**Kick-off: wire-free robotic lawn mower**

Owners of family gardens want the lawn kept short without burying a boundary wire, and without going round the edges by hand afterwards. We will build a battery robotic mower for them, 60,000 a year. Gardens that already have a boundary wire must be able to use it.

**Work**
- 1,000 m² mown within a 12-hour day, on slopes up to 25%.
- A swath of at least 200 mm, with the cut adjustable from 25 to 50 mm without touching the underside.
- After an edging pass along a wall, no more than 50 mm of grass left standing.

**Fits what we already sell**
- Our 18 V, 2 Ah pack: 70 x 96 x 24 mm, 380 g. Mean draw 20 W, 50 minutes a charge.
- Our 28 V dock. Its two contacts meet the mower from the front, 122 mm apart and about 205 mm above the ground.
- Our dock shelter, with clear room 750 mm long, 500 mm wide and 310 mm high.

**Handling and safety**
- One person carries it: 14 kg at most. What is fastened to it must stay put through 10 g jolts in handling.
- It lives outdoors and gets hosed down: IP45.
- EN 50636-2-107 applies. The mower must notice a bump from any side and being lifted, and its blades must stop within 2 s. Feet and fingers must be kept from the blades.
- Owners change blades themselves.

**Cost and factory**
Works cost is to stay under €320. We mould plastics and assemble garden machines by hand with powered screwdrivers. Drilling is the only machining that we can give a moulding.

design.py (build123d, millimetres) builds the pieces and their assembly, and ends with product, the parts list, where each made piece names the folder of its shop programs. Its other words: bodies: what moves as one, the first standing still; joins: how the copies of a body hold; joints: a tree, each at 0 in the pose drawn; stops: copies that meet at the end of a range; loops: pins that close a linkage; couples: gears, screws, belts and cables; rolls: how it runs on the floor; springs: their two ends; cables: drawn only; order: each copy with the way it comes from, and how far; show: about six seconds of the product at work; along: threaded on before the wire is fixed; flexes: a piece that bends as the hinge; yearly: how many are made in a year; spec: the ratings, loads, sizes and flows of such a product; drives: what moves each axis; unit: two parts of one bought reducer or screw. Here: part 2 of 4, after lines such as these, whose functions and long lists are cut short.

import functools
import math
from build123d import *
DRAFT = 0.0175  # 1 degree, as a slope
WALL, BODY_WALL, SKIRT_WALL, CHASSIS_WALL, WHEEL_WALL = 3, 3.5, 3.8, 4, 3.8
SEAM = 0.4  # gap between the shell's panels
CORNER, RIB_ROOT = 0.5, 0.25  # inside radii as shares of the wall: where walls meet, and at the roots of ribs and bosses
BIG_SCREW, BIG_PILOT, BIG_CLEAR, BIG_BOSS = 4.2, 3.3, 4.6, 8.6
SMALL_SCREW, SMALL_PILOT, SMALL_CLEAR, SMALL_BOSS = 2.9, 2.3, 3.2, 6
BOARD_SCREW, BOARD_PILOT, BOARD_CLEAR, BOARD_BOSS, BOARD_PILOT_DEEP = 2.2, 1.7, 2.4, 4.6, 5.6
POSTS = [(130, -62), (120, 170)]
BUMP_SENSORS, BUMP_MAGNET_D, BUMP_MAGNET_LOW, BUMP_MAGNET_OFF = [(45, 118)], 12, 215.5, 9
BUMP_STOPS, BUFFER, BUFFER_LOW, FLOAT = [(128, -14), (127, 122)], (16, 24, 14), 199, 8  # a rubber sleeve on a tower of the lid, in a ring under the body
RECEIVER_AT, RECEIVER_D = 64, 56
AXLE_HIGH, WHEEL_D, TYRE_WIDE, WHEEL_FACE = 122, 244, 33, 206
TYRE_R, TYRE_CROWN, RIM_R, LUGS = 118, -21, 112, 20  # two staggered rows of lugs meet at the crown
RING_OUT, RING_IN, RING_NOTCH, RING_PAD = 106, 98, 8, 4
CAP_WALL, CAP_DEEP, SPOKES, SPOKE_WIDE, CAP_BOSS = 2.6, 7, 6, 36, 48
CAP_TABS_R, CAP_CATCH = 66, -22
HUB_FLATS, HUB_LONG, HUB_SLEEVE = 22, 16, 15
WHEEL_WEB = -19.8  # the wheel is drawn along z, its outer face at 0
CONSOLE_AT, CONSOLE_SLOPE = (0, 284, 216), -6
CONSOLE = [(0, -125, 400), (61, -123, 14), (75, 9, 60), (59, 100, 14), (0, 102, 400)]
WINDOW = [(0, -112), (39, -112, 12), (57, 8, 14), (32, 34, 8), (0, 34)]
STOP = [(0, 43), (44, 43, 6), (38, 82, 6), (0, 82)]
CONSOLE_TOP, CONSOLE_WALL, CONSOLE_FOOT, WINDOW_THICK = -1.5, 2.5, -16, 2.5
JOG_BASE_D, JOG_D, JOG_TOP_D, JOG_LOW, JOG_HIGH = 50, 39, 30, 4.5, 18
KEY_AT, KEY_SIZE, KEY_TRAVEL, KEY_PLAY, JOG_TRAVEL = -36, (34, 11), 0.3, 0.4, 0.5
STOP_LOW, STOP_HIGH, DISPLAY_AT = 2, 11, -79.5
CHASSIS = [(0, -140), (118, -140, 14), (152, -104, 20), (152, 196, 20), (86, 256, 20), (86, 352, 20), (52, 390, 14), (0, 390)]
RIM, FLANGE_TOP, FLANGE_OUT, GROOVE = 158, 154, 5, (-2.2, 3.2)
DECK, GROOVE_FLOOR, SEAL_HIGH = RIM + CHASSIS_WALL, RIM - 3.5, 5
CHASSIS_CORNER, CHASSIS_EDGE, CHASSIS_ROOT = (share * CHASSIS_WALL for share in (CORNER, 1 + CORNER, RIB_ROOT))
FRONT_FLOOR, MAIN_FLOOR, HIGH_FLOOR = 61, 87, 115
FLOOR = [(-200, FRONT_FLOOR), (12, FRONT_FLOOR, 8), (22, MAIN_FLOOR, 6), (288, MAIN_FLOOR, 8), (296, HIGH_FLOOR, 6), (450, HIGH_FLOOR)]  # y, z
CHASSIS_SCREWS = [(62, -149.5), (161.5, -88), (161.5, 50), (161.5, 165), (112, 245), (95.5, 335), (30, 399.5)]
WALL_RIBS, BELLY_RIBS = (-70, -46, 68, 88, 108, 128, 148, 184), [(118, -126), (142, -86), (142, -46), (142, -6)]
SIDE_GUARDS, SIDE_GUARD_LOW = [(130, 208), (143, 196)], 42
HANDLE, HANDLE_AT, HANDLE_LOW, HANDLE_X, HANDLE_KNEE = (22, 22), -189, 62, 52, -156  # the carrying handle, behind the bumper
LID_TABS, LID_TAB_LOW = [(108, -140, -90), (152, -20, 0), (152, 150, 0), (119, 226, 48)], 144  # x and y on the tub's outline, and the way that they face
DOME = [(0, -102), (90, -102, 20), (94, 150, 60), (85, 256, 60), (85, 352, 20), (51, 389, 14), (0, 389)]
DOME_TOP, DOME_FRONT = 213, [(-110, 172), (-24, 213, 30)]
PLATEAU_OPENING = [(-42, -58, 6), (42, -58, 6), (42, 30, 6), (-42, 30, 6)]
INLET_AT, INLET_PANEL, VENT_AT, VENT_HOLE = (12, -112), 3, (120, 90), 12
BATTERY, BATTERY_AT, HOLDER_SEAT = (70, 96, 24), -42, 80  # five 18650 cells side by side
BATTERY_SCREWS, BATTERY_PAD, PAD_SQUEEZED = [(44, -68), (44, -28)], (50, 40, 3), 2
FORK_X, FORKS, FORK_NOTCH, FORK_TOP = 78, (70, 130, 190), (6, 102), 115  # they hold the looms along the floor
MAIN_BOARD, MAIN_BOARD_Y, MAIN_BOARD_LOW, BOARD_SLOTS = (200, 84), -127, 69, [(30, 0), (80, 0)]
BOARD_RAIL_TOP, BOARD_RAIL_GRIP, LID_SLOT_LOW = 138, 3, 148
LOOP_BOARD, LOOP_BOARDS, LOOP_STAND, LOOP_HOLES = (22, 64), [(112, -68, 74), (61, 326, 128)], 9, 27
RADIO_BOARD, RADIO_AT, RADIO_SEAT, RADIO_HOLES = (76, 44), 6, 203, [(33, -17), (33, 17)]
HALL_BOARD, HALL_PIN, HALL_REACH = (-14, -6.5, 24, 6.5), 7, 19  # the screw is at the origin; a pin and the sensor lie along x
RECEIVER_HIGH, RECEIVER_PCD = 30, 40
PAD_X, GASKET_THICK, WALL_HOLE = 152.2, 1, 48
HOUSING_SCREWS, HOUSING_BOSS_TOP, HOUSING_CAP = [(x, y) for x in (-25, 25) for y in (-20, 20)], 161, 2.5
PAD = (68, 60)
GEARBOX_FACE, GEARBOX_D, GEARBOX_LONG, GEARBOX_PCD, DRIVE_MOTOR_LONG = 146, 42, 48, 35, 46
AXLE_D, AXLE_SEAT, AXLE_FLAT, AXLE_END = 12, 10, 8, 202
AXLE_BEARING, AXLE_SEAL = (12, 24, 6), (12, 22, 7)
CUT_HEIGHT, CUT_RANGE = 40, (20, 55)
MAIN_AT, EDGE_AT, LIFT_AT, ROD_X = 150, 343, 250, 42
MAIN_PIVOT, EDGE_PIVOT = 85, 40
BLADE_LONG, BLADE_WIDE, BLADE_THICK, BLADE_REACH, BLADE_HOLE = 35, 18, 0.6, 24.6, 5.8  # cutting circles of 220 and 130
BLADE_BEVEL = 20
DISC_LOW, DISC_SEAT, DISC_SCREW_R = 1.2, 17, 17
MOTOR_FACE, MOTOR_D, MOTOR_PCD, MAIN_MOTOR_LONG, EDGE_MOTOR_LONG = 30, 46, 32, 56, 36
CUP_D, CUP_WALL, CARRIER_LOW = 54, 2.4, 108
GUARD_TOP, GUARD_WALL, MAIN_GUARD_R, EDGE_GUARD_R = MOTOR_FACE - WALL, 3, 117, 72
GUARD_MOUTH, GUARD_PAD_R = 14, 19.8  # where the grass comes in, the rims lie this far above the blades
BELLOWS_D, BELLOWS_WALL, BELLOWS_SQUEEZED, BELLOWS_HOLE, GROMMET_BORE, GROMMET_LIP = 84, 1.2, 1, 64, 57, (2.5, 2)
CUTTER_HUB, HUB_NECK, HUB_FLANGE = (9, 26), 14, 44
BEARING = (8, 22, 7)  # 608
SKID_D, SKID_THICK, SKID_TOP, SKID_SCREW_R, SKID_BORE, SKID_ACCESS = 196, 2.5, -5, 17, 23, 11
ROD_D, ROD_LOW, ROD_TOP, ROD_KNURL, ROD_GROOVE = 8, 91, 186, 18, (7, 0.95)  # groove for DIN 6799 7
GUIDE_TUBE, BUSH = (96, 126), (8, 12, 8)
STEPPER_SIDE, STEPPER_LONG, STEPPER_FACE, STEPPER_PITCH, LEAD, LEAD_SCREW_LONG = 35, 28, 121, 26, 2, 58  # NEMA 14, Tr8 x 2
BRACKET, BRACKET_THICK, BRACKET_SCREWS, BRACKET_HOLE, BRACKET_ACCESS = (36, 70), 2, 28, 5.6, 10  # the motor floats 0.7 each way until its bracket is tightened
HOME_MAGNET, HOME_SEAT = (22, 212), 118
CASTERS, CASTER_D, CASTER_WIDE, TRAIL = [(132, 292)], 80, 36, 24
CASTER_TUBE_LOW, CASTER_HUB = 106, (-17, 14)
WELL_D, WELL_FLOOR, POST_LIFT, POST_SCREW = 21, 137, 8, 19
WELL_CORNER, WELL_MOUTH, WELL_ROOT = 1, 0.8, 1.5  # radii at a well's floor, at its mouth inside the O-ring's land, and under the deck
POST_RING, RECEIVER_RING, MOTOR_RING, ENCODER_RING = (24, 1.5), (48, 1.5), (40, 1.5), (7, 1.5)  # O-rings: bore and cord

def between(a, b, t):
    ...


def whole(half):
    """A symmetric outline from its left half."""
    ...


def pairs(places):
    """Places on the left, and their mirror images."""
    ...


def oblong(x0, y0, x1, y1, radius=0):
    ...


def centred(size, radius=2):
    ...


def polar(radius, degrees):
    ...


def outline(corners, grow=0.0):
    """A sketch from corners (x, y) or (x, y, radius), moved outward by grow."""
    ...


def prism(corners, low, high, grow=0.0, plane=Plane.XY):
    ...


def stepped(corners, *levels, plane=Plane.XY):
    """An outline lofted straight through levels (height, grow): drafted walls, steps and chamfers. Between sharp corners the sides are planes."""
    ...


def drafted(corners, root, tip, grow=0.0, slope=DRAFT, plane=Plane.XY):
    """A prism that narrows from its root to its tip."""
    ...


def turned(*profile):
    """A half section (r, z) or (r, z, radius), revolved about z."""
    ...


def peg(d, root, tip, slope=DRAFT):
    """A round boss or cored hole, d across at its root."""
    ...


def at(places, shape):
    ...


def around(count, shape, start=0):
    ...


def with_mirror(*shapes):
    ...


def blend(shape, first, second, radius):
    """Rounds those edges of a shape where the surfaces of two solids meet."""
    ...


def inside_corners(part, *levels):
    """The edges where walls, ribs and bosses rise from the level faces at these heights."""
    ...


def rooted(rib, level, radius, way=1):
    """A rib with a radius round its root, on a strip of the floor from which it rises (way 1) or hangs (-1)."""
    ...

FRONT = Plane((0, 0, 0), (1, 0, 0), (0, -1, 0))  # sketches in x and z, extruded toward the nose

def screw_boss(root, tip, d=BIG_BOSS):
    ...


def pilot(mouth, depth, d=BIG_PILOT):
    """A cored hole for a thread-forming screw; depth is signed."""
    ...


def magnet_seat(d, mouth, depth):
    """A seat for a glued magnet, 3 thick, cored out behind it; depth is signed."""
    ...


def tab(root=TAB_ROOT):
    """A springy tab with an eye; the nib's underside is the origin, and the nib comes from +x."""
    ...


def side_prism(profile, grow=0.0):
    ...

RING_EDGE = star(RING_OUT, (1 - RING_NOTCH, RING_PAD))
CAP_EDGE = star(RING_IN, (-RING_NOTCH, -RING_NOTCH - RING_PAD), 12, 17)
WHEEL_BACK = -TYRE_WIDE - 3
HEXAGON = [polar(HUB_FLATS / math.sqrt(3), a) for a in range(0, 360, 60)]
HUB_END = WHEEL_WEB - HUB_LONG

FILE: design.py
def make_tyre():
    with BuildPart() as tyre:
        add(turned((90, WHEEL_BACK), (TYRE_R - 0.5, WHEEL_BACK), (TYRE_R, TYRE_CROWN), (TYRE_R - 0.3, -4.5, 2), (RING_OUT + 2, -1.5), (90, -1.5)))
        lug = lambda root, tip: drafted(oblong(TYRE_R - 2, -3, WHEEL_D / 2, 3, 1), root, tip, slope=DRAFT * 0.7)
        add(around(LUGS, lug(TYRE_CROWN, -7)) + around(LUGS, lug(TYRE_CROWN, WHEEL_BACK + 1), 180 / LUGS))
        add(turned((0, WHEEL_BACK - 1), (RIM_R + 0.5 + 0.5 / (-6 - WHEEL_BACK), WHEEL_BACK - 1), (RIM_R, -6), (0, -6)) + drafted(RING_EDGE, -7, 0, 0.1), mode=Mode.SUBTRACT)
    return tyre.part


def cap_form(depth):
    """The cap as a solid: a dish with a six-sided boss and six slotted spokes; the hollows between them run out at the rim."""
    dish = turned((0, -40), (110, -40), (110, -0.6 - depth), (88, -0.6 - depth, 30 if depth else 0), (38, 1 - CAP_DEEP - depth), (0, 1 - CAP_DEEP - depth))
    boss = stepped([(*polar(CAP_BOSS / math.sqrt(3), a), 14) for a in range(30, 360, 60)], (-CAP_DEEP - depth, 8 - depth * 0.4), (1 - depth, -depth * 0.4))
    wedge = [(SPOKE_WIDE, 0), *((104, side * (104 - SPOKE_WIDE) / math.sqrt(3)) for side in (-1, 1))]
    hollow = Pos(0, 0, -CAP_DEEP - depth) * Rot(0, -3.5, 0) * stepped(wedge, (-2.2, depth * 0.3 - 7), (3, depth * 0.3 + 1))
    floor, mouth = (-CAP_DEEP - 0.8 - depth, oblong(47, -4.5, 80, 4.5, 1.5)), (2 - depth, oblong(43, -10, 93, 10, 3))
    slot = Solid.make_loft([(Pos(0, 0, z) * outline(edge, depth * 0.5)).outer_wire() for z, edge in (floor, mouth)], ruled=True)
    form = dish.cut(*around(SPOKES, hollow, 180 / SPOKES))
    pockets = Compound(around(SPOKES, slot.fillet(CORNER * CAP_WALL + depth * 0.5, slot.faces().sort_by(Axis.Z)[0].edges())))
    form = blend(form - pockets, dish, pockets, CORNER * CAP_WALL) if depth == CAP_WALL else form - pockets
    return blend(form + boss, dish, boss, CORNER * CAP_WALL) if depth == 0 else form + boss


def make_wheel_cap():
    with BuildPart() as cap:
        add(cap_form(0))
        add(cap_form(CAP_WALL), mode=Mode.SUBTRACT)
        add(prism(CAP_EDGE, -14, 5), mode=Mode.INTERSECT)
        foot = peg(44, 0, WHEEL_WEB + WHEEL_WALL) - peg(41, WHEEL_WEB + WHEEL_WALL, 0, DRAFT / 2)
        add(Compound([foot, *around(4, Pos(CAP_TABS_R, 0, CAP_CATCH) * tab(22))]) & cap_form(CAP_WALL / 2))
        fillet(inside_corners(cap.part, 1 - CAP_WALL), RIB_ROOT * CAP_WALL)
    return cap.part


# ---------------------------------------------------------------- console
CONSOLE_PLACE = Pos(*CONSOLE_AT) * Rot(CONSOLE_SLOPE, 0, 0)
CONSOLE_UNDER = CONSOLE_TOP - CONSOLE_WALL
CONSOLE_CORNER = 1  # the radius at the roots of its walls and bosses
CONSOLE_ROOM = [(0, -117), (53, -117, 10), (66, 8, 30), (60, 40, 8), (16, 40, 3), (16, 70, 4), (0, 70)]  # the sealed room
CONSOLE_SCREWS = [(47, -108), (55, -35), (53, 30)]
CONSOLE_BOARD_SCREWS = [(35, -46), (35, 20)]
CONSOLE_BOARD_TOP, BOARD_THICK = -10, 1.6
STOP_MAGNET, STOP_MAGNET_D = (0, 62.5), 8
STOP_GUIDES, STOP_POST, STOP_HOLE = [(28, 53), (28, 72)], 6.85, 7.4  # the button floats on four posts in short, loose holes: a push on its edge rocks it by 7 degrees, and they are free to 10
WINDOW_SEAT = -WINDOW_THICK - 0.1
ENCODER_BODY, ENCODER_BUSH, ENCODER_LONG, MEMBRANE = 6.5, (7, 11.5), 25, (52, 26, 1)
ENCODER_TOP = CONSOLE_BOARD_TOP + ENCODER_BODY


def make_console():
    with BuildPart() as console:
        add(drafted(whole(CONSOLE), CONSOLE_FOOT, CONSOLE_TOP))
        add(drafted(whole(CONSOLE), CONSOLE_FOOT - 1, CONSOLE_UNDER, -CONSOLE_WALL), mode=Mode.SUBTRACT)
        add(drafted(whole(CONSOLE_ROOM), CONSOLE_UNDER + 0.5, CONSOLE_FOOT + GASKET_THICK, 1.1) - drafted(whole(CONSOLE_ROOM), CONSOLE_UNDER + 1, CONSOLE_FOOT - 1, -1.1, -DRAFT))
        add([Pos(x, y) * screw_boss(CONSOLE_UNDER + 0.5, CONSOLE_FOOT, SMALL_BOSS) for x, y in pairs(CONSOLE_SCREWS)])
        add([Pos(x, y) * screw_boss(CONSOLE_UNDER + 0.5, CONSOLE_BOARD_TOP, BOARD_BOSS) for x, y in pairs(CONSOLE_BOARD_SCREWS)])
        fillet(inside_corners(console.part, CONSOLE_UNDER), CONSOLE_CORNER)
        add([Pos(x, y) * pilot(CONSOLE_FOOT, 12, SMALL_PILOT) for x, y in pairs(CONSOLE_SCREWS)], mode=Mode.SUBTRACT)
        add([Pos(x, y) * pilot(CONSOLE_BOARD_TOP, BOARD_PILOT_DEEP, BOARD_PILOT) for x, y in pairs(CONSOLE_BOARD_SCREWS)], mode=Mode.SUBTRACT)
        # the window's bed, with openings for display, key and encoder
        add(prism(whole(WINDOW), WINDOW_SEAT, 1, SEAM), mode=Mode.SUBTRACT)
        add([prism(oblong(-36, DISPLAY_AT - 26.5, 36, DISPLAY_AT + 26.5, 1), -6, 0), prism(oblong(-21, KEY_AT - 9, 21, KEY_AT + 9, 2), -6, 0), peg(30, -6, 0, 0)], mode=Mode.SUBTRACT)
        with Locations(*[(x, y, CONSOLE_TOP) for x, y in pairs(STOP_GUIDES)]):
            Hole(STOP_HOLE / 2, CONSOLE_WALL)
    return console.part


def key_outline():
    return oblong(-KEY_SIZE[0] / 2, KEY_AT - KEY_SIZE[1] / 2, KEY_SIZE[0] / 2, KEY_AT + KEY_SIZE[1] / 2, 2.5)


def make_window():
    """Smoked; a collar under its cone closes round the encoder's bush with an O-ring."""
    (bush, _), cord, low = ENCODER_BUSH, ENCODER_RING[1], ENCODER_TOP + 0.3
    with BuildPart() as window:
        add(prism(whole(WINDOW), -WINDOW_THICK, 0))
        add(turned((0, -1), (JOG_BASE_D / 2 + 1, -1), (JOG_BASE_D / 2 + 1, 0), (JOG_BASE_D / 2, 0, CORNER * WINDOW_THICK), (JOG_D / 2 + 1, JOG_LOW - 0.8), (0, JOG_LOW - 0.8)))
        add(turned((0, -3), (JOG_BASE_D / 2 - 0.5, -3), (JOG_D / 2 + 0.2, JOG_LOW - 3.2, CORNER * WINDOW_THICK), (0, JOG_LOW - 3.2)), mode=Mode.SUBTRACT)
        add(screw_boss(JOG_LOW - 3, low, bush + 5.6))
        fillet(inside_corners(window.part, JOG_LOW - 3.2), CORNER * WINDOW_THICK)
        gland = bush / 2 + 0.8 * cord
        add(turned((0, low), (gland + 0.3, low), (gland, low + 0.3), (gland, ENCODER_TOP + 2.2), (bush / 2 + 0.3, ENCODER_TOP + 2.2), (bush / 2 + 0.2, JOG_LOW), (0, JOG_LOW)), mode=Mode.SUBTRACT)
        add(prism(key_outline(), -3, 1, 0.25), mode=Mode.SUBTRACT)
    return window.part


def make_start_key():
    with BuildPart() as key:
        add(stepped(key_outline(), (-3, 0), (0.4, -0.06), (1, -0.6)))
        add(prism(key_outline(), CONSOLE_UNDER, -WINDOW_THICK - KEY_PLAY, 2))
        add(drafted(key_outline(), CONSOLE_UNDER, -1, -2), mode=Mode.SUBTRACT)
        add(Pos(0, KEY_AT) * peg(2.6, -0.5, CONSOLE_BOARD_TOP + 5))
    return key.part


MEMBRANE_HOLE = 2.1  # stretched round the key's stem


def make_key_membrane():
    """Closes the key's opening from below."""
    with BuildPart() as membrane:
        with BuildSketch():
            RectangleRounded(*MEMBRANE[:2], 2)
            Circle(MEMBRANE_HOLE / 2, mode=Mode.SUBTRACT)
        extrude(amount=MEMBRANE[2])
    return membrane.part


LIGHT_RING = (8.5, 11.5, JOG_HIGH - 1, JOG_HIGH + 0.3)  # radii and heights
GATE_RELIEF = (1.6, 0.6)  # wide and deep, under the ring's outer edge

def make_jog_wheel():
    with BuildPart() as jog:
        add(turned((0, JOG_HIGH), (JOG_TOP_D / 2 - 1.5, JOG_HIGH), (JOG_TOP_D / 2, JOG_HIGH - 1.5), (JOG_D / 2 - 1.5, JOG_LOW + 2.5), (JOG_D / 2, JOG_LOW + 1.5), (JOG_D / 2, JOG_LOW), (JOG_D / 2 - 4, JOG_LOW), (JOG_TOP_D / 2 - 2.4, JOG_HIGH - 2.6), (4.8, JOG_HIGH - 2.6), (4.6, JOG_LOW + 2.5), (0, JOG_LOW + 2.5)))
        add(around(10, Pos(JOG_D / 2 - 2, 0, JOG_LOW + 3.5) * Rot(0, -14, 0) * drafted(oblong(-0.6, -3.2, 4, 3.2, 0.5), 0, 12, slope=-0.03)), mode=Mode.SUBTRACT)
        add(turned((LIGHT_RING[0], LIGHT_RING[2]), (LIGHT_RING[1], LIGHT_RING[2]), (LIGHT_RING[1], 20), (LIGHT_RING[0], 20)), mode=Mode.SUBTRACT)
        # a relief for the light ring's gate, the seat for the encoder's knurled 6 mm shaft, and ways for the light to its ring
        add(turned(*oblong(LIGHT_RING[1] - GATE_RELIEF[0], LIGHT_RING[2] - GATE_RELIEF[1], LIGHT_RING[1], LIGHT_RING[2])), mode=Mode.SUBTRACT)
        floor = CONSOLE_BOARD_TOP + ENCODER_LONG
        add(turned((0, JOG_LOW), (3.15, JOG_LOW), (3.05, floor - 4.3), (2.95, floor - 4), (2.95, floor), (0, floor)), mode=Mode.SUBTRACT)
        add(around(4, Pos(sum(LIGHT_RING[:2]) / 2, 0) * peg(2, JOG_HIGH - 4, JOG_HIGH, 0), 45), mode=Mode.SUBTRACT)
    return jog.part


def make_light_ring():
    inner, outer, low, high = LIGHT_RING
    with BuildPart() as ring:
        add(turned((inner + 0.15, low), (outer - 0.15, low), (outer - 0.15, high - 0.3), (outer - 0.45, high), (inner + 0.45, high), (inner + 0.15, high - 0.3)))
    return ring.part


def make_stop_button():
    with BuildPart() as button:
        add(stepped(whole(STOP), (STOP_LOW, 0), (STOP_HIGH - 3.5, -0.3), (STOP_HIGH - 1, -2.2), (STOP_HIGH, -4.5)))
        add(stepped(whole(STOP), (STOP_LOW - 1, -2), (STOP_HIGH - 4.2, -2.3), (STOP_HIGH - 2.2, -4.5)), mode=Mode.SUBTRACT)
        # guide posts and the magnet's seat
        add([Pos(x, y) * peg(STOP_POST, STOP_HIGH - 2, CONSOLE_UNDER, DRAFT * 0.5) for x, y in pairs(STOP_GUIDES)] + [Pos(*STOP_MAGNET) * screw_boss(STOP_HIGH - 2, STOP_LOW, STOP_MAGNET_D + 3)])
        add([Pos(x, y) * pilot(CONSOLE_UNDER, STOP_HIGH - 2.5 - CONSOLE_UNDER, SMALL_PILOT) for x, y in pairs(STOP_GUIDES)], mode=Mode.SUBTRACT)
        add(Pos(*STOP_MAGNET) * magnet_seat(STOP_MAGNET_D, STOP_LOW, STOP_HIGH - STOP_LOW - 2.2), mode=Mode.SUBTRACT)
    return button.part


# ---------------------------------------------------------------- chassis
AXLE = Pos(0, 0, AXLE_HIGH) * Rot(0, 90, 0) * Rot(0, 0, 90)  # z runs out along the left axle, y up
SIDES = [AXLE, Rot(0, 0, 180) * AXLE]
LIFT_LOW, LIFT_HIGH = CUT_RANGE
ROD_BOSS_TOP, ROD_STOP = GUIDE_TUBE[0] + LIFT_LOW, GUIDE_TUBE[1] + LIFT_HIGH
BATTERY_LOW = FRONT_FLOOR + CHASSIS_WALL
BATTERY_TOP = BATTERY_LOW + BATTERY[2]
HOME_SCREW = (HOME_MAGNET[0] + HALL_REACH, HOME_MAGNET[1])


@functools.cache
def tub(depth):
    """The lower chassis as a solid, depth under its outside: a stepped floor, with a dome over the main bellows."""
    above_floor = side_prism([*FLOOR, (FLOOR[-1][0], 200), (FLOOR[0][0], 200)], -depth)
    dome = Pos(0, MAIN_AT) * turned((0, 70), (BELLOWS_D / 2 + 6 + depth, 70), (BELLOWS_D / 2 + 4 + depth, HIGH_FLOOR + depth, 2 + depth), (0, HIGH_FLOOR + depth))
    walls = drafted(whole(CHASSIS), FLANGE_TOP + depth, 50, DRAFT * (depth + FLANGE_TOP - RIM) - depth)
    form = blend(walls & above_floor, walls, above_floor, CHASSIS_EDGE - depth)
    return blend(form - dome, form, dome, CHASSIS_EDGE - depth)


def board_slot(root, tip, depth, funnel):
    """A rib with a notch for the main board's edge, and a funnel that leads it in."""
    way = math.copysign(1, tip - root)
    rib = drafted(oblong(-1.2, -7, 1.2, 7), root, tip)
    notch = prism(whole([(0, tip - way * depth), (0.92, tip - way * depth), (0.97, tip - way * funnel), (1 + funnel, tip + way), (0, tip + way)]), -5, 5, plane=Plane.YZ)
    return Pos(0, MAIN_BOARD_Y) * (rib - notch)


def board_rail():
    """A channel, tied to the front wall, that holds the main board's left end upright."""
    end, low = MAIN_BOARD[0] / 2 + 0.2, BATTERY_LOW - 1
    channel = drafted(oblong(end - BOARD_RAIL_GRIP - 0.6, -4.4, end + 3.4, 4.4), low, BOARD_RAIL_TOP, slope=DRAFT * 0.55)
    tie = drafted(oblong(end + 0.2, CHASSIS[0][1] - MAIN_BOARD_Y + 3, end + 3.2, 0), low, BOARD_RAIL_TOP - 4, slope=DRAFT * 0.55)
    groove = stepped(oblong(end - 10, -0.95, end, 0.95), (low, 0), (BOARD_RAIL_TOP - 1.5, 0.68), (BOARD_RAIL_TOP + 0.3, 1.7))
    return Pos(0, MAIN_BOARD_Y) * (channel + tie - groove)


HANDLE_TOP = HANDLE_LOW + HANDLE[1]
HANDLE_EDGE = [(HANDLE_KNEE, FLANGE_TOP), (HANDLE_AT + HANDLE[0] / 2, HANDLE_TOP), (HANDLE_AT - HANDLE[0] / 2, HANDLE_TOP)]  # y, z: the top of its cheeks


def handle():
    """A drained trough between two cheeks on the front wall; the fingers hook behind it."""
    back, front, wall = HANDLE_EDGE[1][0], HANDLE_EDGE[2][0], CHASSIS[0][1] + 3
    trough = lambda depth: [(front + depth, HANDLE_TOP), (front + 0.4 + depth, HANDLE_LOW + depth, 9 - depth), (back - 0.4 - depth, HANDLE_LOW + depth, 9 - depth), (back - depth, HANDLE_TOP)]
    cheek = side_prism([(wall, FLANGE_TOP), *HANDLE_EDGE, trough(0)[1], (wall + CHASSIS_EDGE, HANDLE_LOW)]) & drafted(oblong(HANDLE_X - 2.4, -250, HANDLE_X + 2.4, 0), FLANGE_TOP, HANDLE_LOW, slope=DRAFT * 0.55)
    beside = prism(oblong(HANDLE_X - 6, wall - 10, HANDLE_X + 6, wall), HANDLE_LOW + CHASSIS_EDGE, FLANGE_TOP - 1)
    root = blend((cheek & beside) + (tub(0) & beside), cheek, tub(0), CHASSIS_CORNER)
    hollow = (side_prism(trough(WALL)) & drafted(oblong(2 - HANDLE_X, -250, HANDLE_X - 2, 0), HANDLE_TOP, HANDLE_LOW)).solid()
    hollow = hollow.fillet(CORNER * WALL, [edge for edge in hollow.edges() if abs((edge @ 0.5).X) > 1 and (edge @ 0.5).Z < HANDLE_TOP - 1])
    drains = at(pairs([(HANDLE_X - 8, HANDLE_AT)]), peg(4, HANDLE_LOW + 2 * WALL, HANDLE_LOW - 1))
    return prism(trough(0), -HANDLE_X, HANDLE_X, plane=Plane.YZ).fuse(*with_mirror(cheek + root)).cut(hollow, *drains)


def caster_seats():
    """Both bearing seats of a caster, and the bore between them; the upper seat is deeper, so that the nut doesn't load the balls."""
    r, wide = BEARING[1] / 2 - 0.03, BEARING[2]
    return turned((0, CASTER_TUBE_LOW), (r + 0.4, CASTER_TUBE_LOW), (r, CASTER_TUBE_LOW + 0.6), (r, CASTER_TUBE_LOW + wide), (r - 1.4, CASTER_TUBE_LOW + wide), (r - 1, RIM - wide - 0.3), (r, RIM - wide - 0.3), (r, RIM - 0.6), (r + 0.4, RIM), (0, RIM))


def board_boss(root, seat):
    way = math.copysign(1, root - seat)
    return screw_boss(root + way, seat, BOARD_BOSS) - pilot(seat, way * BOARD_PILOT_DEEP, BOARD_PILOT)


def board_pin(root, seat):
    """A post whose tip keeps a Hall board from turning about its screw."""
    way = math.copysign(1, root - seat)
    return screw_boss(root + way, seat, BOARD_CLEAR + 1.2) + peg(BOARD_CLEAR - 0.2, seat, seat - way * BOARD_THICK, 0)


def floor_bosses():
    """The posts on the floor for battery holder, lift motor, loop boards and home sensor."""
    low, high = FRONT_FLOOR + CHASSIS_WALL, MAIN_FLOOR + CHASSIS_WALL
    big = [*((p, low, HOLDER_SEAT) for p in pairs(BATTERY_SCREWS)), *(((0, LIFT_AT + way * BRACKET_SCREWS), high, STEPPER_FACE) for way in (-1, 1))]
    return [
        *(Pos(*p) * (screw_boss(floor - 1, top) - pilot(top, floor - top)) for p, floor, top in big),
        *(Pos(x, y + way * LOOP_HOLES) * board_boss(seat - LOOP_STAND, seat) for x, y, seat in pairs(LOOP_BOARDS) for way in (-1, 1)),
        Pos(*HOME_SCREW) * board_boss(high, HOME_SEAT), Pos(HOME_SCREW[0] - HALL_PIN, HOME_SCREW[1]) * board_pin(high, HOME_SEAT),
    ]


def cable_fork():
    wide, low = FORK_NOTCH
    notch = prism(whole([(0, low), (wide / 2 - 0.1, low), (wide / 2 + 0.05, FORK_TOP - 1), (wide / 2 + 1.5, FORK_TOP + 1), (0, FORK_TOP + 1)]), -5, 5, plane=FRONT)
    return drafted(oblong(-wide / 2 - 4, -1.4, wide / 2 + 4, 1.4), MAIN_FLOOR + 1, FORK_TOP, slope=DRAFT * 0.6) - notch


def side_guard(x, end):
    """A finger guard, its root rounded as far as the floor is flat."""
    blade = drafted(oblong(x - 1.6, 18, x + 1.6, end), MAIN_FLOOR + 2, SIDE_GUARD_LOW, slope=DRAFT * 0.6)
    root = rooted(blade, MAIN_FLOOR, CHASSIS_ROOT, -1) & prism(oblong(0, 27, 200, end - 8), 0, 200)
    return blade + root - side_prism([(0, 0), (0, 75), (18, 75), (50, SIDE_GUARD_LOW), (50, 0)])


def make_lower_chassis():
    plan, (inner, outer) = whole(CHASSIS), GROOVE
    with BuildPart() as chassis:
        add(tub(0))
        add(prism(plan, FLANGE_TOP - WALL, FLANGE_TOP, FLANGE_OUT))
        fillet(inside_corners(chassis.part, FLANGE_TOP - WALL), CHASSIS_CORNER)
        add(drafted(plan, FLANGE_TOP, RIM, FLANGE_OUT))
        # outriggers for the casters, and lugs for the joint screws
        (x, y), web = CASTERS[0], [(80, 250), (122, 236), (147, 286, 6), (143, 303, 6), (80, 328)]
        stays = [prism([(0, CASTER_TUBE_LOW + 8), (reach, CASTER_TUBE_LOW + 14), (reach, FLANGE_TOP - 1), (0, FLANGE_TOP - 1)], -3, 3, plane=FRONT) & drafted(oblong(0, -1.4, reach + 1, 1.4), FLANGE_TOP, CASTER_TUBE_LOW, slope=DRAFT * 0.6) for reach in (52, 55, 57)]
        add(with_mirror(prism(web, FLANGE_TOP - WALL, FLANGE_TOP - 0.01), *(Pos(x, y) * Rot(0, 0, way) * stay for way, stay in zip((160, 200, 238), stays))))
        add(at(pairs(CASTERS), peg(28.4, FLANGE_TOP, CASTER_TUBE_LOW, DRAFT * 0.6) + peg(28.4, FLANGE_TOP, RIM)))
        add(at(pairs(CHASSIS_SCREWS), peg(10, FLANGE_TOP, RIM) + peg(10, FLANGE_TOP, FLANGE_TOP - WALL, 0) + peg(BIG_BOSS, FLANGE_TOP, RIM - 17)))
        # the drive units' pads with their blind bosses, and the handle
        pad = prism(centred(PAD, 6), PAD_X - 2.5, PAD_X).fuse(*at(HOUSING_SCREWS, screw_boss(PAD_X - 1, HOUSING_BOSS_TOP)))
        add([side * prism(oblong(-PAD[0] / 2, 0, PAD[0] / 2, FLANGE_TOP - WALL - AXLE_HIGH), PAD_X, PAD_X + WALL) for side in SIDES], mode=Mode.SUBTRACT)
        add([*(side * pad for side in SIDES), handle()])
        # ribs down the outside, and finger guards beside the main disc
        wall_rib = prism([(-3, MAIN_FLOOR + 8), (2, MAIN_FLOOR + 8), (FLANGE_OUT + 3, MAIN_FLOOR + 20), (FLANGE_OUT + 4, FLANGE_TOP), (-3, FLANGE_TOP)], -3, 3, plane=FRONT) & drafted(oblong(-5, -1.3, 20, 1.3), FLANGE_TOP, MAIN_FLOOR, slope=DRAFT * 0.55)
        add(with_mirror(*(Pos(CHASSIS[2][0], y) * wall_rib for y in WALL_RIBS)))
        add(with_mirror(*(side_guard(x, end) for x, end in SIDE_GUARDS)))
        belly = [drafted(oblong(-x, y - 1.3, x, y + 1.3), FRONT_FLOOR + 1, FRONT_FLOOR - 9) for x, y in BELLY_RIBS] + with_mirror(*(drafted(oblong(x - 1.3, BELLY_RIBS[0][1], x + 1.3, 4), FRONT_FLOOR + 1, FRONT_FLOOR - 10) for x in (20, 66, 112)))
        add([rooted(rib, FRONT_FLOOR, CHASSIS_ROOT, -1) for rib in belly])
        add(tub(CHASSIS_WALL), mode=Mode.SUBTRACT)
        add([drafted(plan, FLANGE_TOP, RIM + 1, -CHASSIS_WALL, -DRAFT), drafted(plan, GROOVE_FLOOR, RIM + 1, outer, -DRAFT) - drafted(plan, GROOVE_FLOOR, RIM + 1, inner)], mode=Mode.SUBTRACT)
        add(at(pairs(CASTERS), caster_seats()) + at(pairs(CHASSIS_SCREWS), pilot(RIM, -15)), mode=Mode.SUBTRACT)
        # openings for the bellows and the drive units
        openings = at([(0, MAIN_AT), (0, EDGE_AT)], peg(BELLOWS_HOLE, HIGH_FLOOR - 1, HIGH_FLOOR + CHASSIS_WALL + 1, -DRAFT))
        holes = [peg(WALL_HOLE, 140, 160, 0), *at(HOUSING_SCREWS, pilot(HOUSING_BOSS_TOP, -11.3))]
        add(openings + [side * hole for side in SIDES for hole in holes], mode=Mode.SUBTRACT)
        # ribs, the battery's cradle, slots and rails for the main board, and bosses
        ribs = [drafted(oblong(x - 1.1, 28, x + 1.1, 300), MAIN_FLOOR + 1, MAIN_FLOOR + 14) for x in (64, 108)]
        ribs += [drafted(oblong(64, y - 1.1, 160, y + 1.1), MAIN_FLOOR + 1, MAIN_FLOOR + 13) for y in FORKS]
        ribs = [rooted(rib, MAIN_FLOOR + CHASSIS_WALL, CHASSIS_ROOT) for rib in ribs]
        ribs += [prism([(160, 80), (160, FLANGE_TOP - 6), (147, FLANGE_TOP - 6), (124, 100), (124, 80)], -y - 3, -y + 3, plane=FRONT) & drafted(oblong(100, y - 1.3, 170, y + 1.3), MAIN_FLOOR, RIM, slope=DRAFT * 0.55) for y in (42, 100)]
        ribs += [drafted(oblong(x - 1.3, -17, x + 1.3, 17), FRONT_FLOOR + 1, AXLE_HIGH - 14, slope=DRAFT * 0.55) - AXLE * peg(GEARBOX_D + 1, 0, 160, 0) for x in (78, 118)]
        add([rib & tub(CHASSIS_WALL / 2) for rib in with_mirror(*ribs)])
        half_x, half_y = BATTERY[0] / 2 + 0.2, BATTERY[1] / 2 + 0.2
        cradle = oblong(-half_x, BATTERY_AT - half_y, half_x, BATTERY_AT + half_y, 2)
        add([
            drafted(cradle, BATTERY_LOW - 1, BATTERY_LOW + 9, 2.2) - drafted(cradle, BATTERY_LOW - 2, BATTERY_LOW + 10, 0, -DRAFT),
            *at(pairs(BOARD_SLOTS), board_slot(BATTERY_LOW - 1, MAIN_BOARD_LOW + 5, 5, 1.5)),
            *with_mirror(board_rail()),
            *floor_bosses(),
            *at(pairs([(FORK_X, y) for y in FORKS]), cable_fork()),
            *at(pairs([(ROD_X, LIFT_AT)]), screw_boss(ROD_LOW - 1, ROD_BOSS_TOP, 13.4)),
        ])
        add(at(pairs([(ROD_X, LIFT_AT)]), turned((0, ROD_LOW), (ROD_D / 2 - 0.04, ROD_LOW), (ROD_D / 2 - 0.04, ROD_BOSS_TOP - 1), (ROD_D / 2 + 0.5, ROD_BOSS_TOP), (0, ROD_BOSS_TOP))), mode=Mode.SUBTRACT)
    return chassis.part


PLATEAU = Plane(CONSOLE_PLACE * Pos(0, 0, CONSOLE_FOOT))
HALL_SEAT = WELL_FLOOR - 4.5
POST_HALLS = [(x - HALL_REACH, y) for x, y in POSTS]
BOARD_PAD = (24, SEAL_HIGH, SEAL_HIGH)  # foam that takes up the main board's play
BOARD_PAD_TOP = MAIN_BOARD_LOW + MAIN_BOARD[1] + 0.7 * SEAL_HIGH
BUMP_HALLS, BUMP_HALL_SEAT = [(x - HALL_REACH, y) for x, y in BUMP_SENSORS], DOME_TOP - CHASSIS_WALL - 4


@functools.cache
def lid_form(depth):
    """The upper chassis as a solid, depth under its outside: a flat deck, the dome with the console's plateau, the buffers' towers and the posts' wells."""
    tail = PLATEAU.from_local_coords((0, 130, 0))
    knee = tail.Y - (DOME_TOP - tail.Z) / math.tan(math.radians(-CONSOLE_SLOPE))
    side = side_prism([(DOME_FRONT[0][0], 100), *DOME_FRONT, (knee, DOME_TOP, 30), (tail.Y, tail.Z), (tail.Y, 100)], -depth)
    walls = drafted(whole(DOME), RIM - 10, 230, 0.6 - depth, 3 * DRAFT)
    dome = blend(walls & side, walls, side, CHASSIS_EDGE - depth)
    spigot, top = BUFFER[0] / 2 - depth * 0.8, BUFFER_LOW + BUFFER[2] - 1 - depth
    tower = turned((0, RIM - 10), (13.5 - depth, RIM - 10), (11 - depth, BUFFER_LOW - depth), (spigot + 0.3, BUFFER_LOW - depth), (spigot + 0.15, top - 1), (spigot - 0.6, top), (0, top))
    form = prism(oblong(-250, -250, 250, 480), 100, DECK - depth).fuse(dome, *at(pairs(BUMP_STOPS), tower))
    mouth, floor = WELL_D / 2 + 0.3 + 0.85 * depth, WELL_FLOOR - 0.85 * depth
    well = turned((0, floor), (mouth - 0.6 * DRAFT * (DECK - floor), floor, WELL_CORNER), (mouth, DECK - depth, between(WELL_MOUTH, WELL_ROOT, depth / CHASSIS_WALL)), (mouth + 2, DECK - depth), (mouth + 2, DECK + 1), (0, DECK + 1))
    return form.fillet(CHASSIS_CORNER, inside_corners(form, DECK - depth)) - at(pairs(POSTS), well)


def lid_tab():
    """Finds the tub's wall, and centres the lid before its slots reach the main board."""
    edge = -CHASSIS_WALL - 0.3
    blade = prism([(edge - 8, RIM + 1), (edge - 7.6, LID_TAB_LOW), (edge - 4, LID_TAB_LOW), (edge - 0.15, LID_SLOT_LOW + 1), (edge, RIM + 1)], -3, 3, plane=FRONT)
    return blade & drafted(oblong(-20, -1.3, 0, 1.3), RIM + 1, LID_TAB_LOW)


def make_upper_chassis():
    with BuildPart() as lid:
        add(lid_form(0))
        add(lid_form(CHASSIS_WALL), mode=Mode.SUBTRACT)
        add(prism(whole(CHASSIS), 110, 240, FLANGE_OUT).fuse(*at(pairs(CHASSIS_SCREWS), peg(12, 110, 240, 0))), mode=Mode.INTERSECT)
        add([Pos(x, y + way * POST_SCREW) * screw_boss(RIM + 1, RIM - 10, SMALL_BOSS) for x, y in pairs(POSTS) for way in (-1, 1)])
        add([Pos(x, y + way * POST_SCREW) * pilot(DECK, -11, SMALL_PILOT) for x, y in pairs(POSTS) for way in (-1, 1)], mode=Mode.SUBTRACT)
        # bosses for the sensor and radio boards, slots for the main board, and tabs that locate the lid
        top = DOME_TOP - CHASSIS_WALL
        hanging = [(p, RIM, HALL_SEAT) for p in pairs(POST_HALLS)] + [(p, top, BUMP_HALL_SEAT) for p in pairs(BUMP_HALLS)] + [((x, y + RADIO_AT), top, RADIO_SEAT) for x, y in pairs(RADIO_HOLES)]
        add([Pos(*p) * screw_boss(root + 1, seat, BOARD_BOSS) for p, root, seat in hanging])
        add([Pos(*p) * pilot(seat, BOARD_PILOT_DEEP, BOARD_PILOT) for p, _, seat in hanging], mode=Mode.SUBTRACT)
        for places, root, seat in ((POST_HALLS, WELL_FLOOR - 3, HALL_SEAT), (BUMP_HALLS, top, BUMP_HALL_SEAT)):
            add(at(pairs([(x + HALL_PIN, y) for x, y in places]), board_pin(root, seat)))
        add(at(pairs(BOARD_SLOTS), board_slot(RIM + 1, LID_SLOT_LOW, MAIN_BOARD_LOW + MAIN_BOARD[1] + 0.6 - LID_SLOT_LOW, 3)))
        add(with_mirror(*(Pos(x, y) * Rot(0, 0, way) * lid_tab() for x, y, way in LID_TABS)))
        add(Pos(0, MAIN_BOARD_Y) * (drafted(centred(BOARD_PAD, 0), RIM + 1, BOARD_PAD_TOP - 2.5, 1.6) - prism(centred(BOARD_PAD, 0), BOARD_PAD_TOP - 3, BOARD_PAD_TOP, -0.25)))
        add([drafted(oblong(-100, y - 1.1, 100, y + 1.1), DOME_TOP, top - 10) & lid_form(CHASSIS_WALL / 2) for y in (36, 96, 142)])
        fillet(inside_corners(lid.part, top), CHASSIS_ROOT)
        add([prism(PLATEAU_OPENING, -5, 1, plane=PLATEAU), *(PLATEAU * Pos(x, y) * peg(SMALL_CLEAR, -5, 1, 0) for x, y in pairs(CONSOLE_SCREWS))], mode=Mode.SUBTRACT)
        with Locations(*[(x, y, DECK) for x, y in pairs(CHASSIS_SCREWS)]):
            Hole(BIG_CLEAR / 2, CHASSIS_WALL + 1)
        with Locations((*VENT_AT, DECK)):
            Hole(VENT_HOLE / 2, CHASSIS_WALL + 1)
        with Locations(Pos(*INLET_AT, RIM) * Rot(180, 0, 0)):
            CounterBoreHole(5.1, 9, CHASSIS_WALL - INLET_PANEL, CHASSIS_WALL + 1)  # for an M8 panel socket and its nut
        with Locations((0, RECEIVER_AT, DOME_TOP)):
            Hole(5, CHASSIS_WALL + 1)
            with PolarLocations(RECEIVER_PCD / 2, 3, 90):
                Hole(1.7, CHASSIS_WALL + 1)
    return lid.part


def make_bump_buffer():
    return tube(*BUFFER)


def make_chassis_seal():
    """Foam strip at its free height; the lid presses it down to the rim."""
    inner, outer = GROOVE
    with BuildPart() as seal:
        add(prism(whole(CHASSIS), GROOVE_FLOOR, GROOVE_FLOOR + SEAL_HIGH, outer - 0.2))
        add(prism(whole(CHASSIS), GROOVE_FLOOR, GROOVE_FLOOR + SEAL_HIGH, inner + 0.2), mode=Mode.SUBTRACT)
    return seal.part


GASKET_FREE, CONSOLE_GASKET_WIDE = 1.5, 4  # foam, squeezed to GASKET_THICK


def make_console_gasket():
    with BuildPart() as gasket:
        add(prism(whole(CONSOLE_ROOM), 0, GASKET_FREE, CONSOLE_GASKET_WIDE / 2))
        add(prism(whole(CONSOLE_ROOM), 0, GASKET_FREE, -CONSOLE_GASKET_WIDE / 2), mode=Mode.SUBTRACT)
    return gasket.part


def battery_hood(depth):
    x, top = BATTERY[0] / 2 + 0.3, BATTERY_TOP + PAD_SQUEEZED
    return prism(whole([(0, 60), (80, 60), (80, HOLDER_SEAT + WALL - depth), (x + WALL + 0.4 - depth, HOLDER_SEAT + WALL - depth), (x + WALL - depth, top + WALL - depth), (0, top + WALL - depth)]), -100, 200, plane=FRONT)


def make_battery_holder():
    (x, front), (_, back) = BATTERY_SCREWS
    top = BATTERY_TOP + PAD_SQUEEZED + WALL
    with BuildPart() as holder:
        add(battery_hood(0))
        add(battery_hood(WALL), mode=Mode.SUBTRACT)
        add(drafted(oblong(-x - 6, front - 7, x + 6, back + 7, 4), HOLDER_SEAT, top + 1), mode=Mode.INTERSECT)
        add(at([(0, y) for y in (front - 3, (front + back) / 2, back + 3)], drafted(oblong(-35, -1, 35, 1), top - 1, top + 5)))
        with Locations(*[(*p, HOLDER_SEAT + WALL) for p in pairs(BATTERY_SCREWS)]):
            Hole(BIG_CLEAR / 2, WALL)
    return holder.part


# ---------------------------------------------------------------- drive units, along z from the mower's middle
HOUSING_FACE = PAD_X + GASKET_THICK
HOUSING_FLANGE = centred((PAD[0] - 2, PAD[1] - 4), 8)
AXLE_BEARING_AT, AXLE_SEAL_AT = GEARBOX_FACE + 2, GEARBOX_FACE + 10
HUB_AT, HUB_PLAY, HUB_TOP = WHEEL_FACE + HUB_END, 0.1, HUB_LONG + WHEEL_WALL
GEARBOX_SCREWS = [polar(GEARBOX_PCD / 2, a) for a in range(0, 360, 90)]
GASKET_HOLE = BIG_BOSS + 0.7
MOTOR_GASKET, HUB_SECTION = centred((PAD[0], PAD[1] - 2), 9), [(*p, 1) for p in HEXAGON]


def make_motor_housing():
    """The bearing is shut in between its shoulder and the gearbox's pilot; four caps stand on the wall's bosses and set the gasket's squeeze."""
    bore, seal, end = AXLE_BEARING[1] / 2 - 0.03, AXLE_SEAL[1] / 2 - 0.12, AXLE_SEAL_AT + AXLE_SEAL[2]
    step, cup, floor, top = AXLE_BEARING_AT + AXLE_BEARING[2], WALL_HOLE / 2 - 0.15, GEARBOX_FACE + WALL, HOUSING_FACE + WALL
    with BuildPart() as housing:
        add(prism(HOUSING_FLANGE, HOUSING_FACE, top))
        add(turned((0, GEARBOX_FACE), (cup - 0.8, GEARBOX_FACE), (cup - 0.1, GEARBOX_FACE + 1), (cup, HOUSING_FACE), (0, HOUSING_FACE)))
        add(peg(42.4, top, floor), mode=Mode.SUBTRACT)
        add(peg(28.6, floor, end))
        add(turned((0, GEARBOX_FACE), (bore + 0.4, GEARBOX_FACE), (bore, GEARBOX_FACE + 0.6), (bore, step), (10.2, step), (10.2, AXLE_SEAL_AT), (seal, AXLE_SEAL_AT), (seal, end - 0.8), (seal + 0.4, end), (0, end)), mode=Mode.SUBTRACT)
        add(at(HOUSING_SCREWS, screw_boss(top - 1, HOUSING_BOSS_TOP + HOUSING_CAP, GASKET_HOLE + 4.2)))
        add(at(HOUSING_SCREWS, peg(GASKET_HOLE + 0.1, HOUSING_FACE, HOUSING_BOSS_TOP)), mode=Mode.SUBTRACT)
        with Locations(*[(*p, HOUSING_BOSS_TOP + HOUSING_CAP) for p in HOUSING_SCREWS]):
            Hole(BIG_CLEAR / 2, HOUSING_CAP)
        with Locations(*[(*p, floor) for p in GEARBOX_SCREWS]):
            Hole(1.7, WALL)
    return housing.part


def make_motor_gasket():
    with BuildPart() as gasket:
        add(prism(MOTOR_GASKET, 0, GASKET_FREE))
        with Locations((0, 0, GASKET_FREE)):
            Hole(WALL_HOLE / 2)
            with Locations(*HOUSING_SCREWS):
                Hole(GASKET_HOLE / 2)
    return gasket.part


def axle_section(grow=0.0):
    """The axle's seat for the hub, with its two flats."""
    seat = (peg(AXLE_SEAT + grow, -50, 250, 0) & prism(oblong(-10, -(AXLE_FLAT + grow) / 2, 10, (AXLE_FLAT + grow) / 2), -60, 260)).solid()
    return seat.fillet(1 + grow / 2, seat.faces().filter_by(Axis.Y).edges().filter_by(Axis.Z))


def make_wheel_hub():
    """Its sleeve passes through the wheel's web, so the nut (8 Nm) clamps steel on steel, against 40 mm2 of the axle's shoulder."""
    with BuildPart() as hub:
        add([prism(HUB_SECTION, 0, HUB_LONG), peg(HUB_SLEEVE, HUB_LONG, HUB_TOP, 0)])
        add(axle_section(HUB_PLAY), mode=Mode.SUBTRACT)
    return hub.part


def make_gearbox():
    with BuildPart() as gearbox:
        back, r = GEARBOX_FACE - GEARBOX_LONG, GEARBOX_D / 2
        add(turned((0, back), (r, back), (r, back + 6), (r - 0.4, back + 6), (r - 0.4, GEARBOX_FACE - 9), (r, GEARBOX_FACE - 9), (r, GEARBOX_FACE), (11.9, GEARBOX_FACE), (11.9, AXLE_BEARING_AT), (10.4, AXLE_BEARING_AT), (10.4, AXLE_BEARING_AT - 0.4), (6.05, AXLE_BEARING_AT - 0.4), (6.05, GEARBOX_FACE - 20), (0, GEARBOX_FACE - 20)))
        with Locations(*[(*p, GEARBOX_FACE) for p in GEARBOX_SCREWS]):
            Hole(1.5, 8)
    return gearbox.part


DRIVE_MOTOR_END = GEARBOX_FACE - GEARBOX_LONG - DRIVE_MOTOR_LONG

def make_drive_motor():
    with BuildPart() as motor:
        add(turned((0, DRIVE_MOTOR_END), (18, DRIVE_MOTOR_END, 2), (18, DRIVE_MOTOR_END + 7), (20.8, DRIVE_MOTOR_END + 7, 1.5), (20.8, DRIVE_MOTOR_END + DRIVE_MOTOR_LONG), (0, DRIVE_MOTOR_END + DRIVE_MOTOR_LONG)))
    return motor.part


def make_drive_shaft():
    with BuildPart() as shaft:
        add(peg(AXLE_D, GEARBOX_FACE - 19.9, HUB_AT, 0))
        add(axle_section() & turned((0, HUB_AT), (7, HUB_AT), (7, HUB_AT + HUB_TOP - 3.5), (4.4, HUB_AT + HUB_TOP - 0.9), (0, HUB_AT + HUB_TOP - 0.9)))
        add(turned((0, HUB_AT), (4, HUB_AT), (4, AXLE_END - 0.7), (3.3, AXLE_END), (0, AXLE_END)))
    return shaft.part


# ---------------------------------------------------------------- lift and cutting units, with the blades at z = 0
DECK_PLACE = Pos(0, 0, CUT_HEIGHT)
CUTTERS = [DECK_PLACE * Pos(0, MAIN_AT), DECK_PLACE * Pos(0, EDGE_AT)]
MOTOR_SCREWS = [polar(MOTOR_PCD / 2, a) for a in (90, 210, 330)]
DISC_SCREWS = [polar(DISC_SCREW_R, a) for a in (60, 180, 300)]
SKID_SCREWS, SKID_PIPS = ([polar(SKID_SCREW_R, a + start) for a in (0, 120, 240)] for start in (0, 60))
CARRIER = [(0, MAIN_AT - 32), (32, MAIN_AT - 32, 28), (ROD_X + 15, LIFT_AT, 30), (31, EDGE_AT + 31, 27), (0, EDGE_AT + 31)]
CARRIER_TOP, CARRIER_RIM = CARRIER_LOW + WALL, 2.4
CARRIER_EDGE = CARRIER_RIM * (1 + CORNER)  # the radius round its deck
NUT_SCREWS, NUT_FLANGE = [polar(8, a) for a in range(0, 360, 90)], 3.5
SKID_BEARING_AT = CUTTER_HUB[0] - BEARING[2]


def cup(depth):
    return peg(CUP_D - 2 * depth, CARRIER_LOW + 2 * depth, GUARD_TOP + depth * WALL / CUP_WALL, DRAFT * 0.6)


def guide_bore():
    """Seats for a glued bush at each end of the left guide tube."""
    (low, high), r, long = GUIDE_TUBE, BUSH[1] / 2 + 0.06, BUSH[2]
    return turned((0, low), (r + 0.3, low), (r, low + 0.5), (r, low + long), (r - 0.9, low + long), (r - 0.7, high - long), (r, high - long), (r, high - 0.5), (r + 0.3, high), (0, high))


def guide_slot():
    """The right rod only keeps the carrier from turning, so the rods' spacing may stray."""
    (low, high), half = GUIDE_TUBE, ROD_D / 2 + 0.12
    return stepped(oblong(-half - 1.2, -half, half + 1.2, half, half - 0.5), (low, 0.4), (low + BUSH[2], 0), (high, 0.4))


def ring_groove(ring, face, way=1):
    """The groove that squeezes an O-ring by a fifth against a face; way says on which side of it the groove lies."""
    (bore, cord), floor = ring, face + way * 0.8 * ring[1]
    return turned((bore / 2 - 0.25, face), (bore / 2 + cord + 0.3, face), (bore / 2 + cord + 0.25, floor), (bore / 2 - 0.2, floor))


def make_motor_carrier():
    cups, rods = [(0, MAIN_AT), (0, EDGE_AT)], pairs([(ROD_X, LIFT_AT)])
    with BuildPart() as carrier:
        add(drafted(whole(CARRIER), CARRIER_LOW, CARRIER_TOP + 10))
        fillet(carrier.faces().sort_by(Axis.Z)[0].edges(), CARRIER_EDGE)
        add(drafted(whole(CARRIER), CARRIER_TOP + 11, CARRIER_TOP, -CARRIER_RIM), mode=Mode.SUBTRACT)
        add(at(cups, cup(0)) + at(rods, peg(17.4, CARRIER_LOW, GUIDE_TUBE[0]) + peg(17.4, CARRIER_LOW, GUIDE_TUBE[1])))
        fillet(inside_corners(carrier.part, CARRIER_LOW, CARRIER_TOP), CORNER * CARRIER_RIM)
        ribs = with_mirror(drafted(oblong(14, MAIN_AT + 20, 16.2, EDGE_AT - 20), CARRIER_TOP - 1, CARRIER_TOP + 9))
        ribs += [drafted(oblong(-ROD_X - 20, y - 1.1, ROD_X + 20, y + 1.1), CARRIER_TOP - 1, CARRIER_TOP + 8) for y in (LIFT_AT - 17, LIFT_AT + 17)]
        add([rooted(rib, CARRIER_TOP, RIB_ROOT * WALL) & prism(whole(CARRIER), 0, 200, -CARRIER_RIM / 2) for rib in ribs])
        add(Pos(*HOME_MAGNET) * screw_boss(CARRIER_TOP - 1, CARRIER_TOP + 2, 9.4))
        add(at(cups, peg(CUP_D - 2 * CUP_WALL + 0.3, CARRIER_TOP + 12, MOTOR_FACE, DRAFT * 0.6)) + [Pos(*rods[0]) * guide_bore(), Pos(*rods[1]) * guide_slot()], mode=Mode.SUBTRACT)
        fillet(inside_corners(carrier.part, MOTOR_FACE), CORNER * CUP_WALL)
        add(at(cups, ring_groove(MOTOR_RING, MOTOR_FACE, -1)), mode=Mode.SUBTRACT)
        add(Pos(*HOME_MAGNET) * peg(6.15, CARRIER_LOW, CARRIER_TOP, 0), mode=Mode.SUBTRACT)
        with Locations(*[(*p, MOTOR_FACE) for p in cups]):
            Hole(10.1, WALL)
            with Locations(*MOTOR_SCREWS):
                Hole(2.25, WALL)
        with Locations((0, LIFT_AT, CARRIER_TOP)):
            Hole(5.2, WALL)
            with Locations(*NUT_SCREWS):
                Hole(1.7, WALL)
            with GridLocations(0, 2 * BRACKET_SCREWS, 1, 2):
                Hole(BRACKET_ACCESS / 2, WALL)  # the lift bracket is tightened through these, once the nut has centred the motor
    return carrier.part


def make_guide_rod():
    """Its lower end is knurled, and bites into the chassis."""
    r, (groove, wide) = ROD_D / 2, ROD_GROOVE
    long, stop = ROD_TOP - ROD_LOW, ROD_STOP - ROD_LOW
    with BuildPart() as rod:
        add(turned((0, 0), (r - 0.5, 0), (r, 0.5), (r, stop), (groove / 2, stop), (groove / 2, stop + wide), (r, stop + wide), (r, long - 0.5), (r - 0.5, long), (0, long)))
    return rod.part


STEPPER_SCREWS = [(x * STEPPER_PITCH / 2, y * STEPPER_PITCH / 2) for x in (-1, 1) for y in (-1, 1)]
BRACKET_BORE, BRACKET_CORNER = 22.2, 4


def make_lift_bracket():
    with BuildPart() as bracket:
        with BuildSketch():
            RectangleRounded(*BRACKET, BRACKET_CORNER)
            Circle(BRACKET_BORE / 2, mode=Mode.SUBTRACT)
            with Locations(*STEPPER_SCREWS):
                Circle(1.7, mode=Mode.SUBTRACT)
            with GridLocations(0, 2 * BRACKET_SCREWS, 1, 2):
                Circle(BRACKET_HOLE / 2, mode=Mode.SUBTRACT)
        extrude(amount=BRACKET_THICK)
    return bracket.part


def make_lift_motor():
    with BuildPart() as motor:
        Box(STEPPER_SIDE, STEPPER_SIDE, STEPPER_LONG, align=(Align.CENTER, Align.CENTER, Align.MAX))
        chamfer(motor.edges().filter_by(Axis.Z), 3)
        add(peg(22, 0, 1.6, 0))
        with Locations((0, 0, 1.6)):
            Hole(4.05, 22)
        with Locations(*STEPPER_SCREWS):
            Hole(1.5, 5.5)
    return motor.part


def make_lead_screw():
    with BuildPart() as screw:
        add(turned((0, -20.3), (4, -20.3), (4, LEAD_SCREW_LONG - 0.8), (3.2, LEAD_SCREW_LONG), (0, LEAD_SCREW_LONG)))
    return screw.part


def make_lift_nut():
    with BuildPart() as nut:
        add(turned((4.05, -NUT_FLANGE), (11, -NUT_FLANGE), (11, 0), (5.1, 0), (5.1, 15 - NUT_FLANGE), (4.05, 15 - NUT_FLANGE)))
        with Locations(*NUT_SCREWS):
            Hole(1.5, 5)
    return nut.part


def cutting_motor(long):
    """A brushless motor with Hall sensors, its face at MOTOR_FACE and its shaft downward."""
    r, top = MOTOR_D / 2, MOTOR_FACE + long
    with BuildPart() as motor:
        add(turned((5.05, MOTOR_FACE - 2), (10, MOTOR_FACE - 2), (10, MOTOR_FACE), (r, MOTOR_FACE, 1), (r, top - 6), (r - 3, top - 6), (r - 3, top, 2), (0, top), (0, top - 8), (5.05, top - 8)))
        add(at(MOTOR_SCREWS, peg(4, MOTOR_FACE, MOTOR_FACE + 9, 0)), mode=Mode.SUBTRACT)
    return motor.part


def spindle_flat(grow=0.0):
    return prism(oblong(3 + grow, -6, 6, 6), -10, CUTTER_HUB[1])


def cutting_shaft(long, end):
    """The motor's shaft: a shoulder and a flat for the hub, and an M5 hole in its end."""
    with BuildPart() as shaft:
        add(turned((0, end), (3.6, end), (4, end + 0.4), (4, CUTTER_HUB[1]), (5, CUTTER_HUB[1]), (5, MOTOR_FACE + long - 8.1), (0, MOTOR_FACE + long - 8.1)))
        add([spindle_flat(0.4), peg(5, end, end + 12, 0)], mode=Mode.SUBTRACT)
    return shaft.part


MAIN_SHAFT_END, EDGE_SHAFT_END = SKID_BEARING_AT + 0.3, CUTTER_HUB[0] + 0.3


def hub_bore():
    return peg(8.12, -5, CUTTER_HUB[1], 0) - spindle_flat(0.46)


def make_cutter_hub():
    low, high = CUTTER_HUB
    with BuildPart() as hub:
        add(turned((0, low), (6, low), (6.6, low + 0.6), (HUB_NECK / 2, low + 0.6), (HUB_NECK / 2, DISC_SEAT), (HUB_FLANGE / 2, DISC_SEAT), (HUB_FLANGE / 2, DISC_SEAT + 4), (HUB_NECK / 2, DISC_SEAT + 4), (HUB_NECK / 2, high), (0, high)))
        add(hub_bore(), mode=Mode.SUBTRACT)
        with Locations(*[(*p, DISC_SEAT + 4) for p in DISC_SCREWS]):
            Hole(1.5)
    return hub.part


def disc_form(pivot, depth):
    """A disc as a solid, depth above its underside: a flat rim for the blades, dished up to the hub."""
    inner, outer = DISC_SCREW_R + 6 + depth * 0.4, max(pivot - 22, DISC_SCREW_R + 13) + depth * 0.4
    return turned((0, -30), (150, -30), (150, DISC_LOW + depth), (outer, DISC_LOW + depth, (1 + CORNER) * WALL - depth), (inner, DISC_SEAT - WALL + depth, CORNER * WALL + depth), (0, DISC_SEAT - WALL + depth))


def pivots(radius):
    return [Rot(0, 0, a) * Pos(radius, 0) for a in (0, 120, 240)]


INSERT_D, INSERT_LONG = 5, 8  # M4, moulded in


def cutting_disc(pivot):
    with BuildPart() as disc:
        add(disc_form(pivot, WALL))
        add(disc_form(pivot, 0), mode=Mode.SUBTRACT)
        add(peg(2 * pivot + 20, DISC_LOW, 30), mode=Mode.INTERSECT)
        add([p * screw_boss(DISC_LOW + 1, DISC_LOW + 12, 10) for p in pivots(pivot)])
        fillet(inside_corners(disc.part, DISC_LOW + WALL), CORNER * WALL)
        add([p * peg(INSERT_D, DISC_LOW, DISC_LOW + INSERT_LONG, 0) for p in pivots(pivot)], mode=Mode.SUBTRACT)
        with Locations((0, 0, DISC_SEAT)):
            Hole(HUB_NECK / 2 + 0.1, WALL)
            with Locations(*DISC_SCREWS):
                Hole(1.7, WALL)
    return disc.part


def make_main_disc():
    return cutting_disc(MAIN_PIVOT)


def make_edge_disc():
    return cutting_disc(EDGE_PIVOT)


BLADE = [(BLADE_REACH - BLADE_LONG, -4, 1), (BLADE_REACH - BLADE_LONG + 6, -BLADE_WIDE / 2), (BLADE_REACH, -BLADE_WIDE / 2), (BLADE_REACH, BLADE_WIDE / 2), (BLADE_REACH - BLADE_LONG + 6, BLADE_WIDE / 2), (BLADE_REACH - BLADE_LONG, 4, 1)]


def make_blade():
    """Ground on both long edges, as the disc runs both ways."""
    half, run = BLADE_WIDE / 2, BLADE_THICK / math.tan(math.radians(BLADE_BEVEL))
    with BuildPart() as blade:
        add(prism(BLADE, 0, BLADE_THICK))
        add(side_prism([(-half, 0), (half, 0), (half - run, BLADE_THICK), (run - half, BLADE_THICK)]), mode=Mode.INTERSECT)
        with Locations((0, 0, BLADE_THICK)):
            Hole(BLADE_HOLE / 2)
    return blade.part


PIVOT_HEAD, PIVOT_SHOULDER, PIVOT_THREAD, PIVOT_SOCKET = (9.5, 2.5), (5.5, 1.25), (4, 7), (2.5, 1.8)  # across and long
PIVOT_PITCH, PIVOT_NECK, PIVOT_RELIEF = 0.7, 3.1, 1
PIVOT_TIP = -PIVOT_SHOULDER[1] - PIVOT_THREAD[1]


def make_blade_screw():
    """Its shoulder seats on the insert and leaves the blade free to swing; the thread gets a locking patch after coating."""
    (head, high), (shoulder, long) = PIVOT_HEAD, PIVOT_SHOULDER
    with BuildPart() as screw:
        add(turned((0, high), (head / 2, high, 0.8), (head / 2, 0, 0.3), (shoulder / 2, 0), (shoulder / 2, -long), (PIVOT_NECK / 2, -long), (PIVOT_NECK / 2, PIVOT_TIP), (0, PIVOT_TIP)))
        add(peg(PIVOT_THREAD[0], -long - PIVOT_RELIEF, PIVOT_TIP, 0))
        with BuildSketch(Plane.XY.offset(high)):
            RegularPolygon(PIVOT_SOCKET[0] / 2, 6, major_radius=False)
        extrude(amount=-PIVOT_SOCKET[1], mode=Mode.SUBTRACT)
    return screw.part


HOOD_TOP = GUARD_TOP - BELLOWS_SQUEEZED


def guard_form(radius, depth):
    pad = GUARD_PAD_R + depth / 2
    return turned((0, -30), (radius + 0.5 - depth, -30), (radius - 0.1 - depth, GUARD_MOUTH), (radius - 3.5 - depth, HOOD_TOP - depth, 9 - depth), (pad + 0.1, HOOD_TOP - depth), (pad, GUARD_TOP - depth), (0, GUARD_TOP - depth))
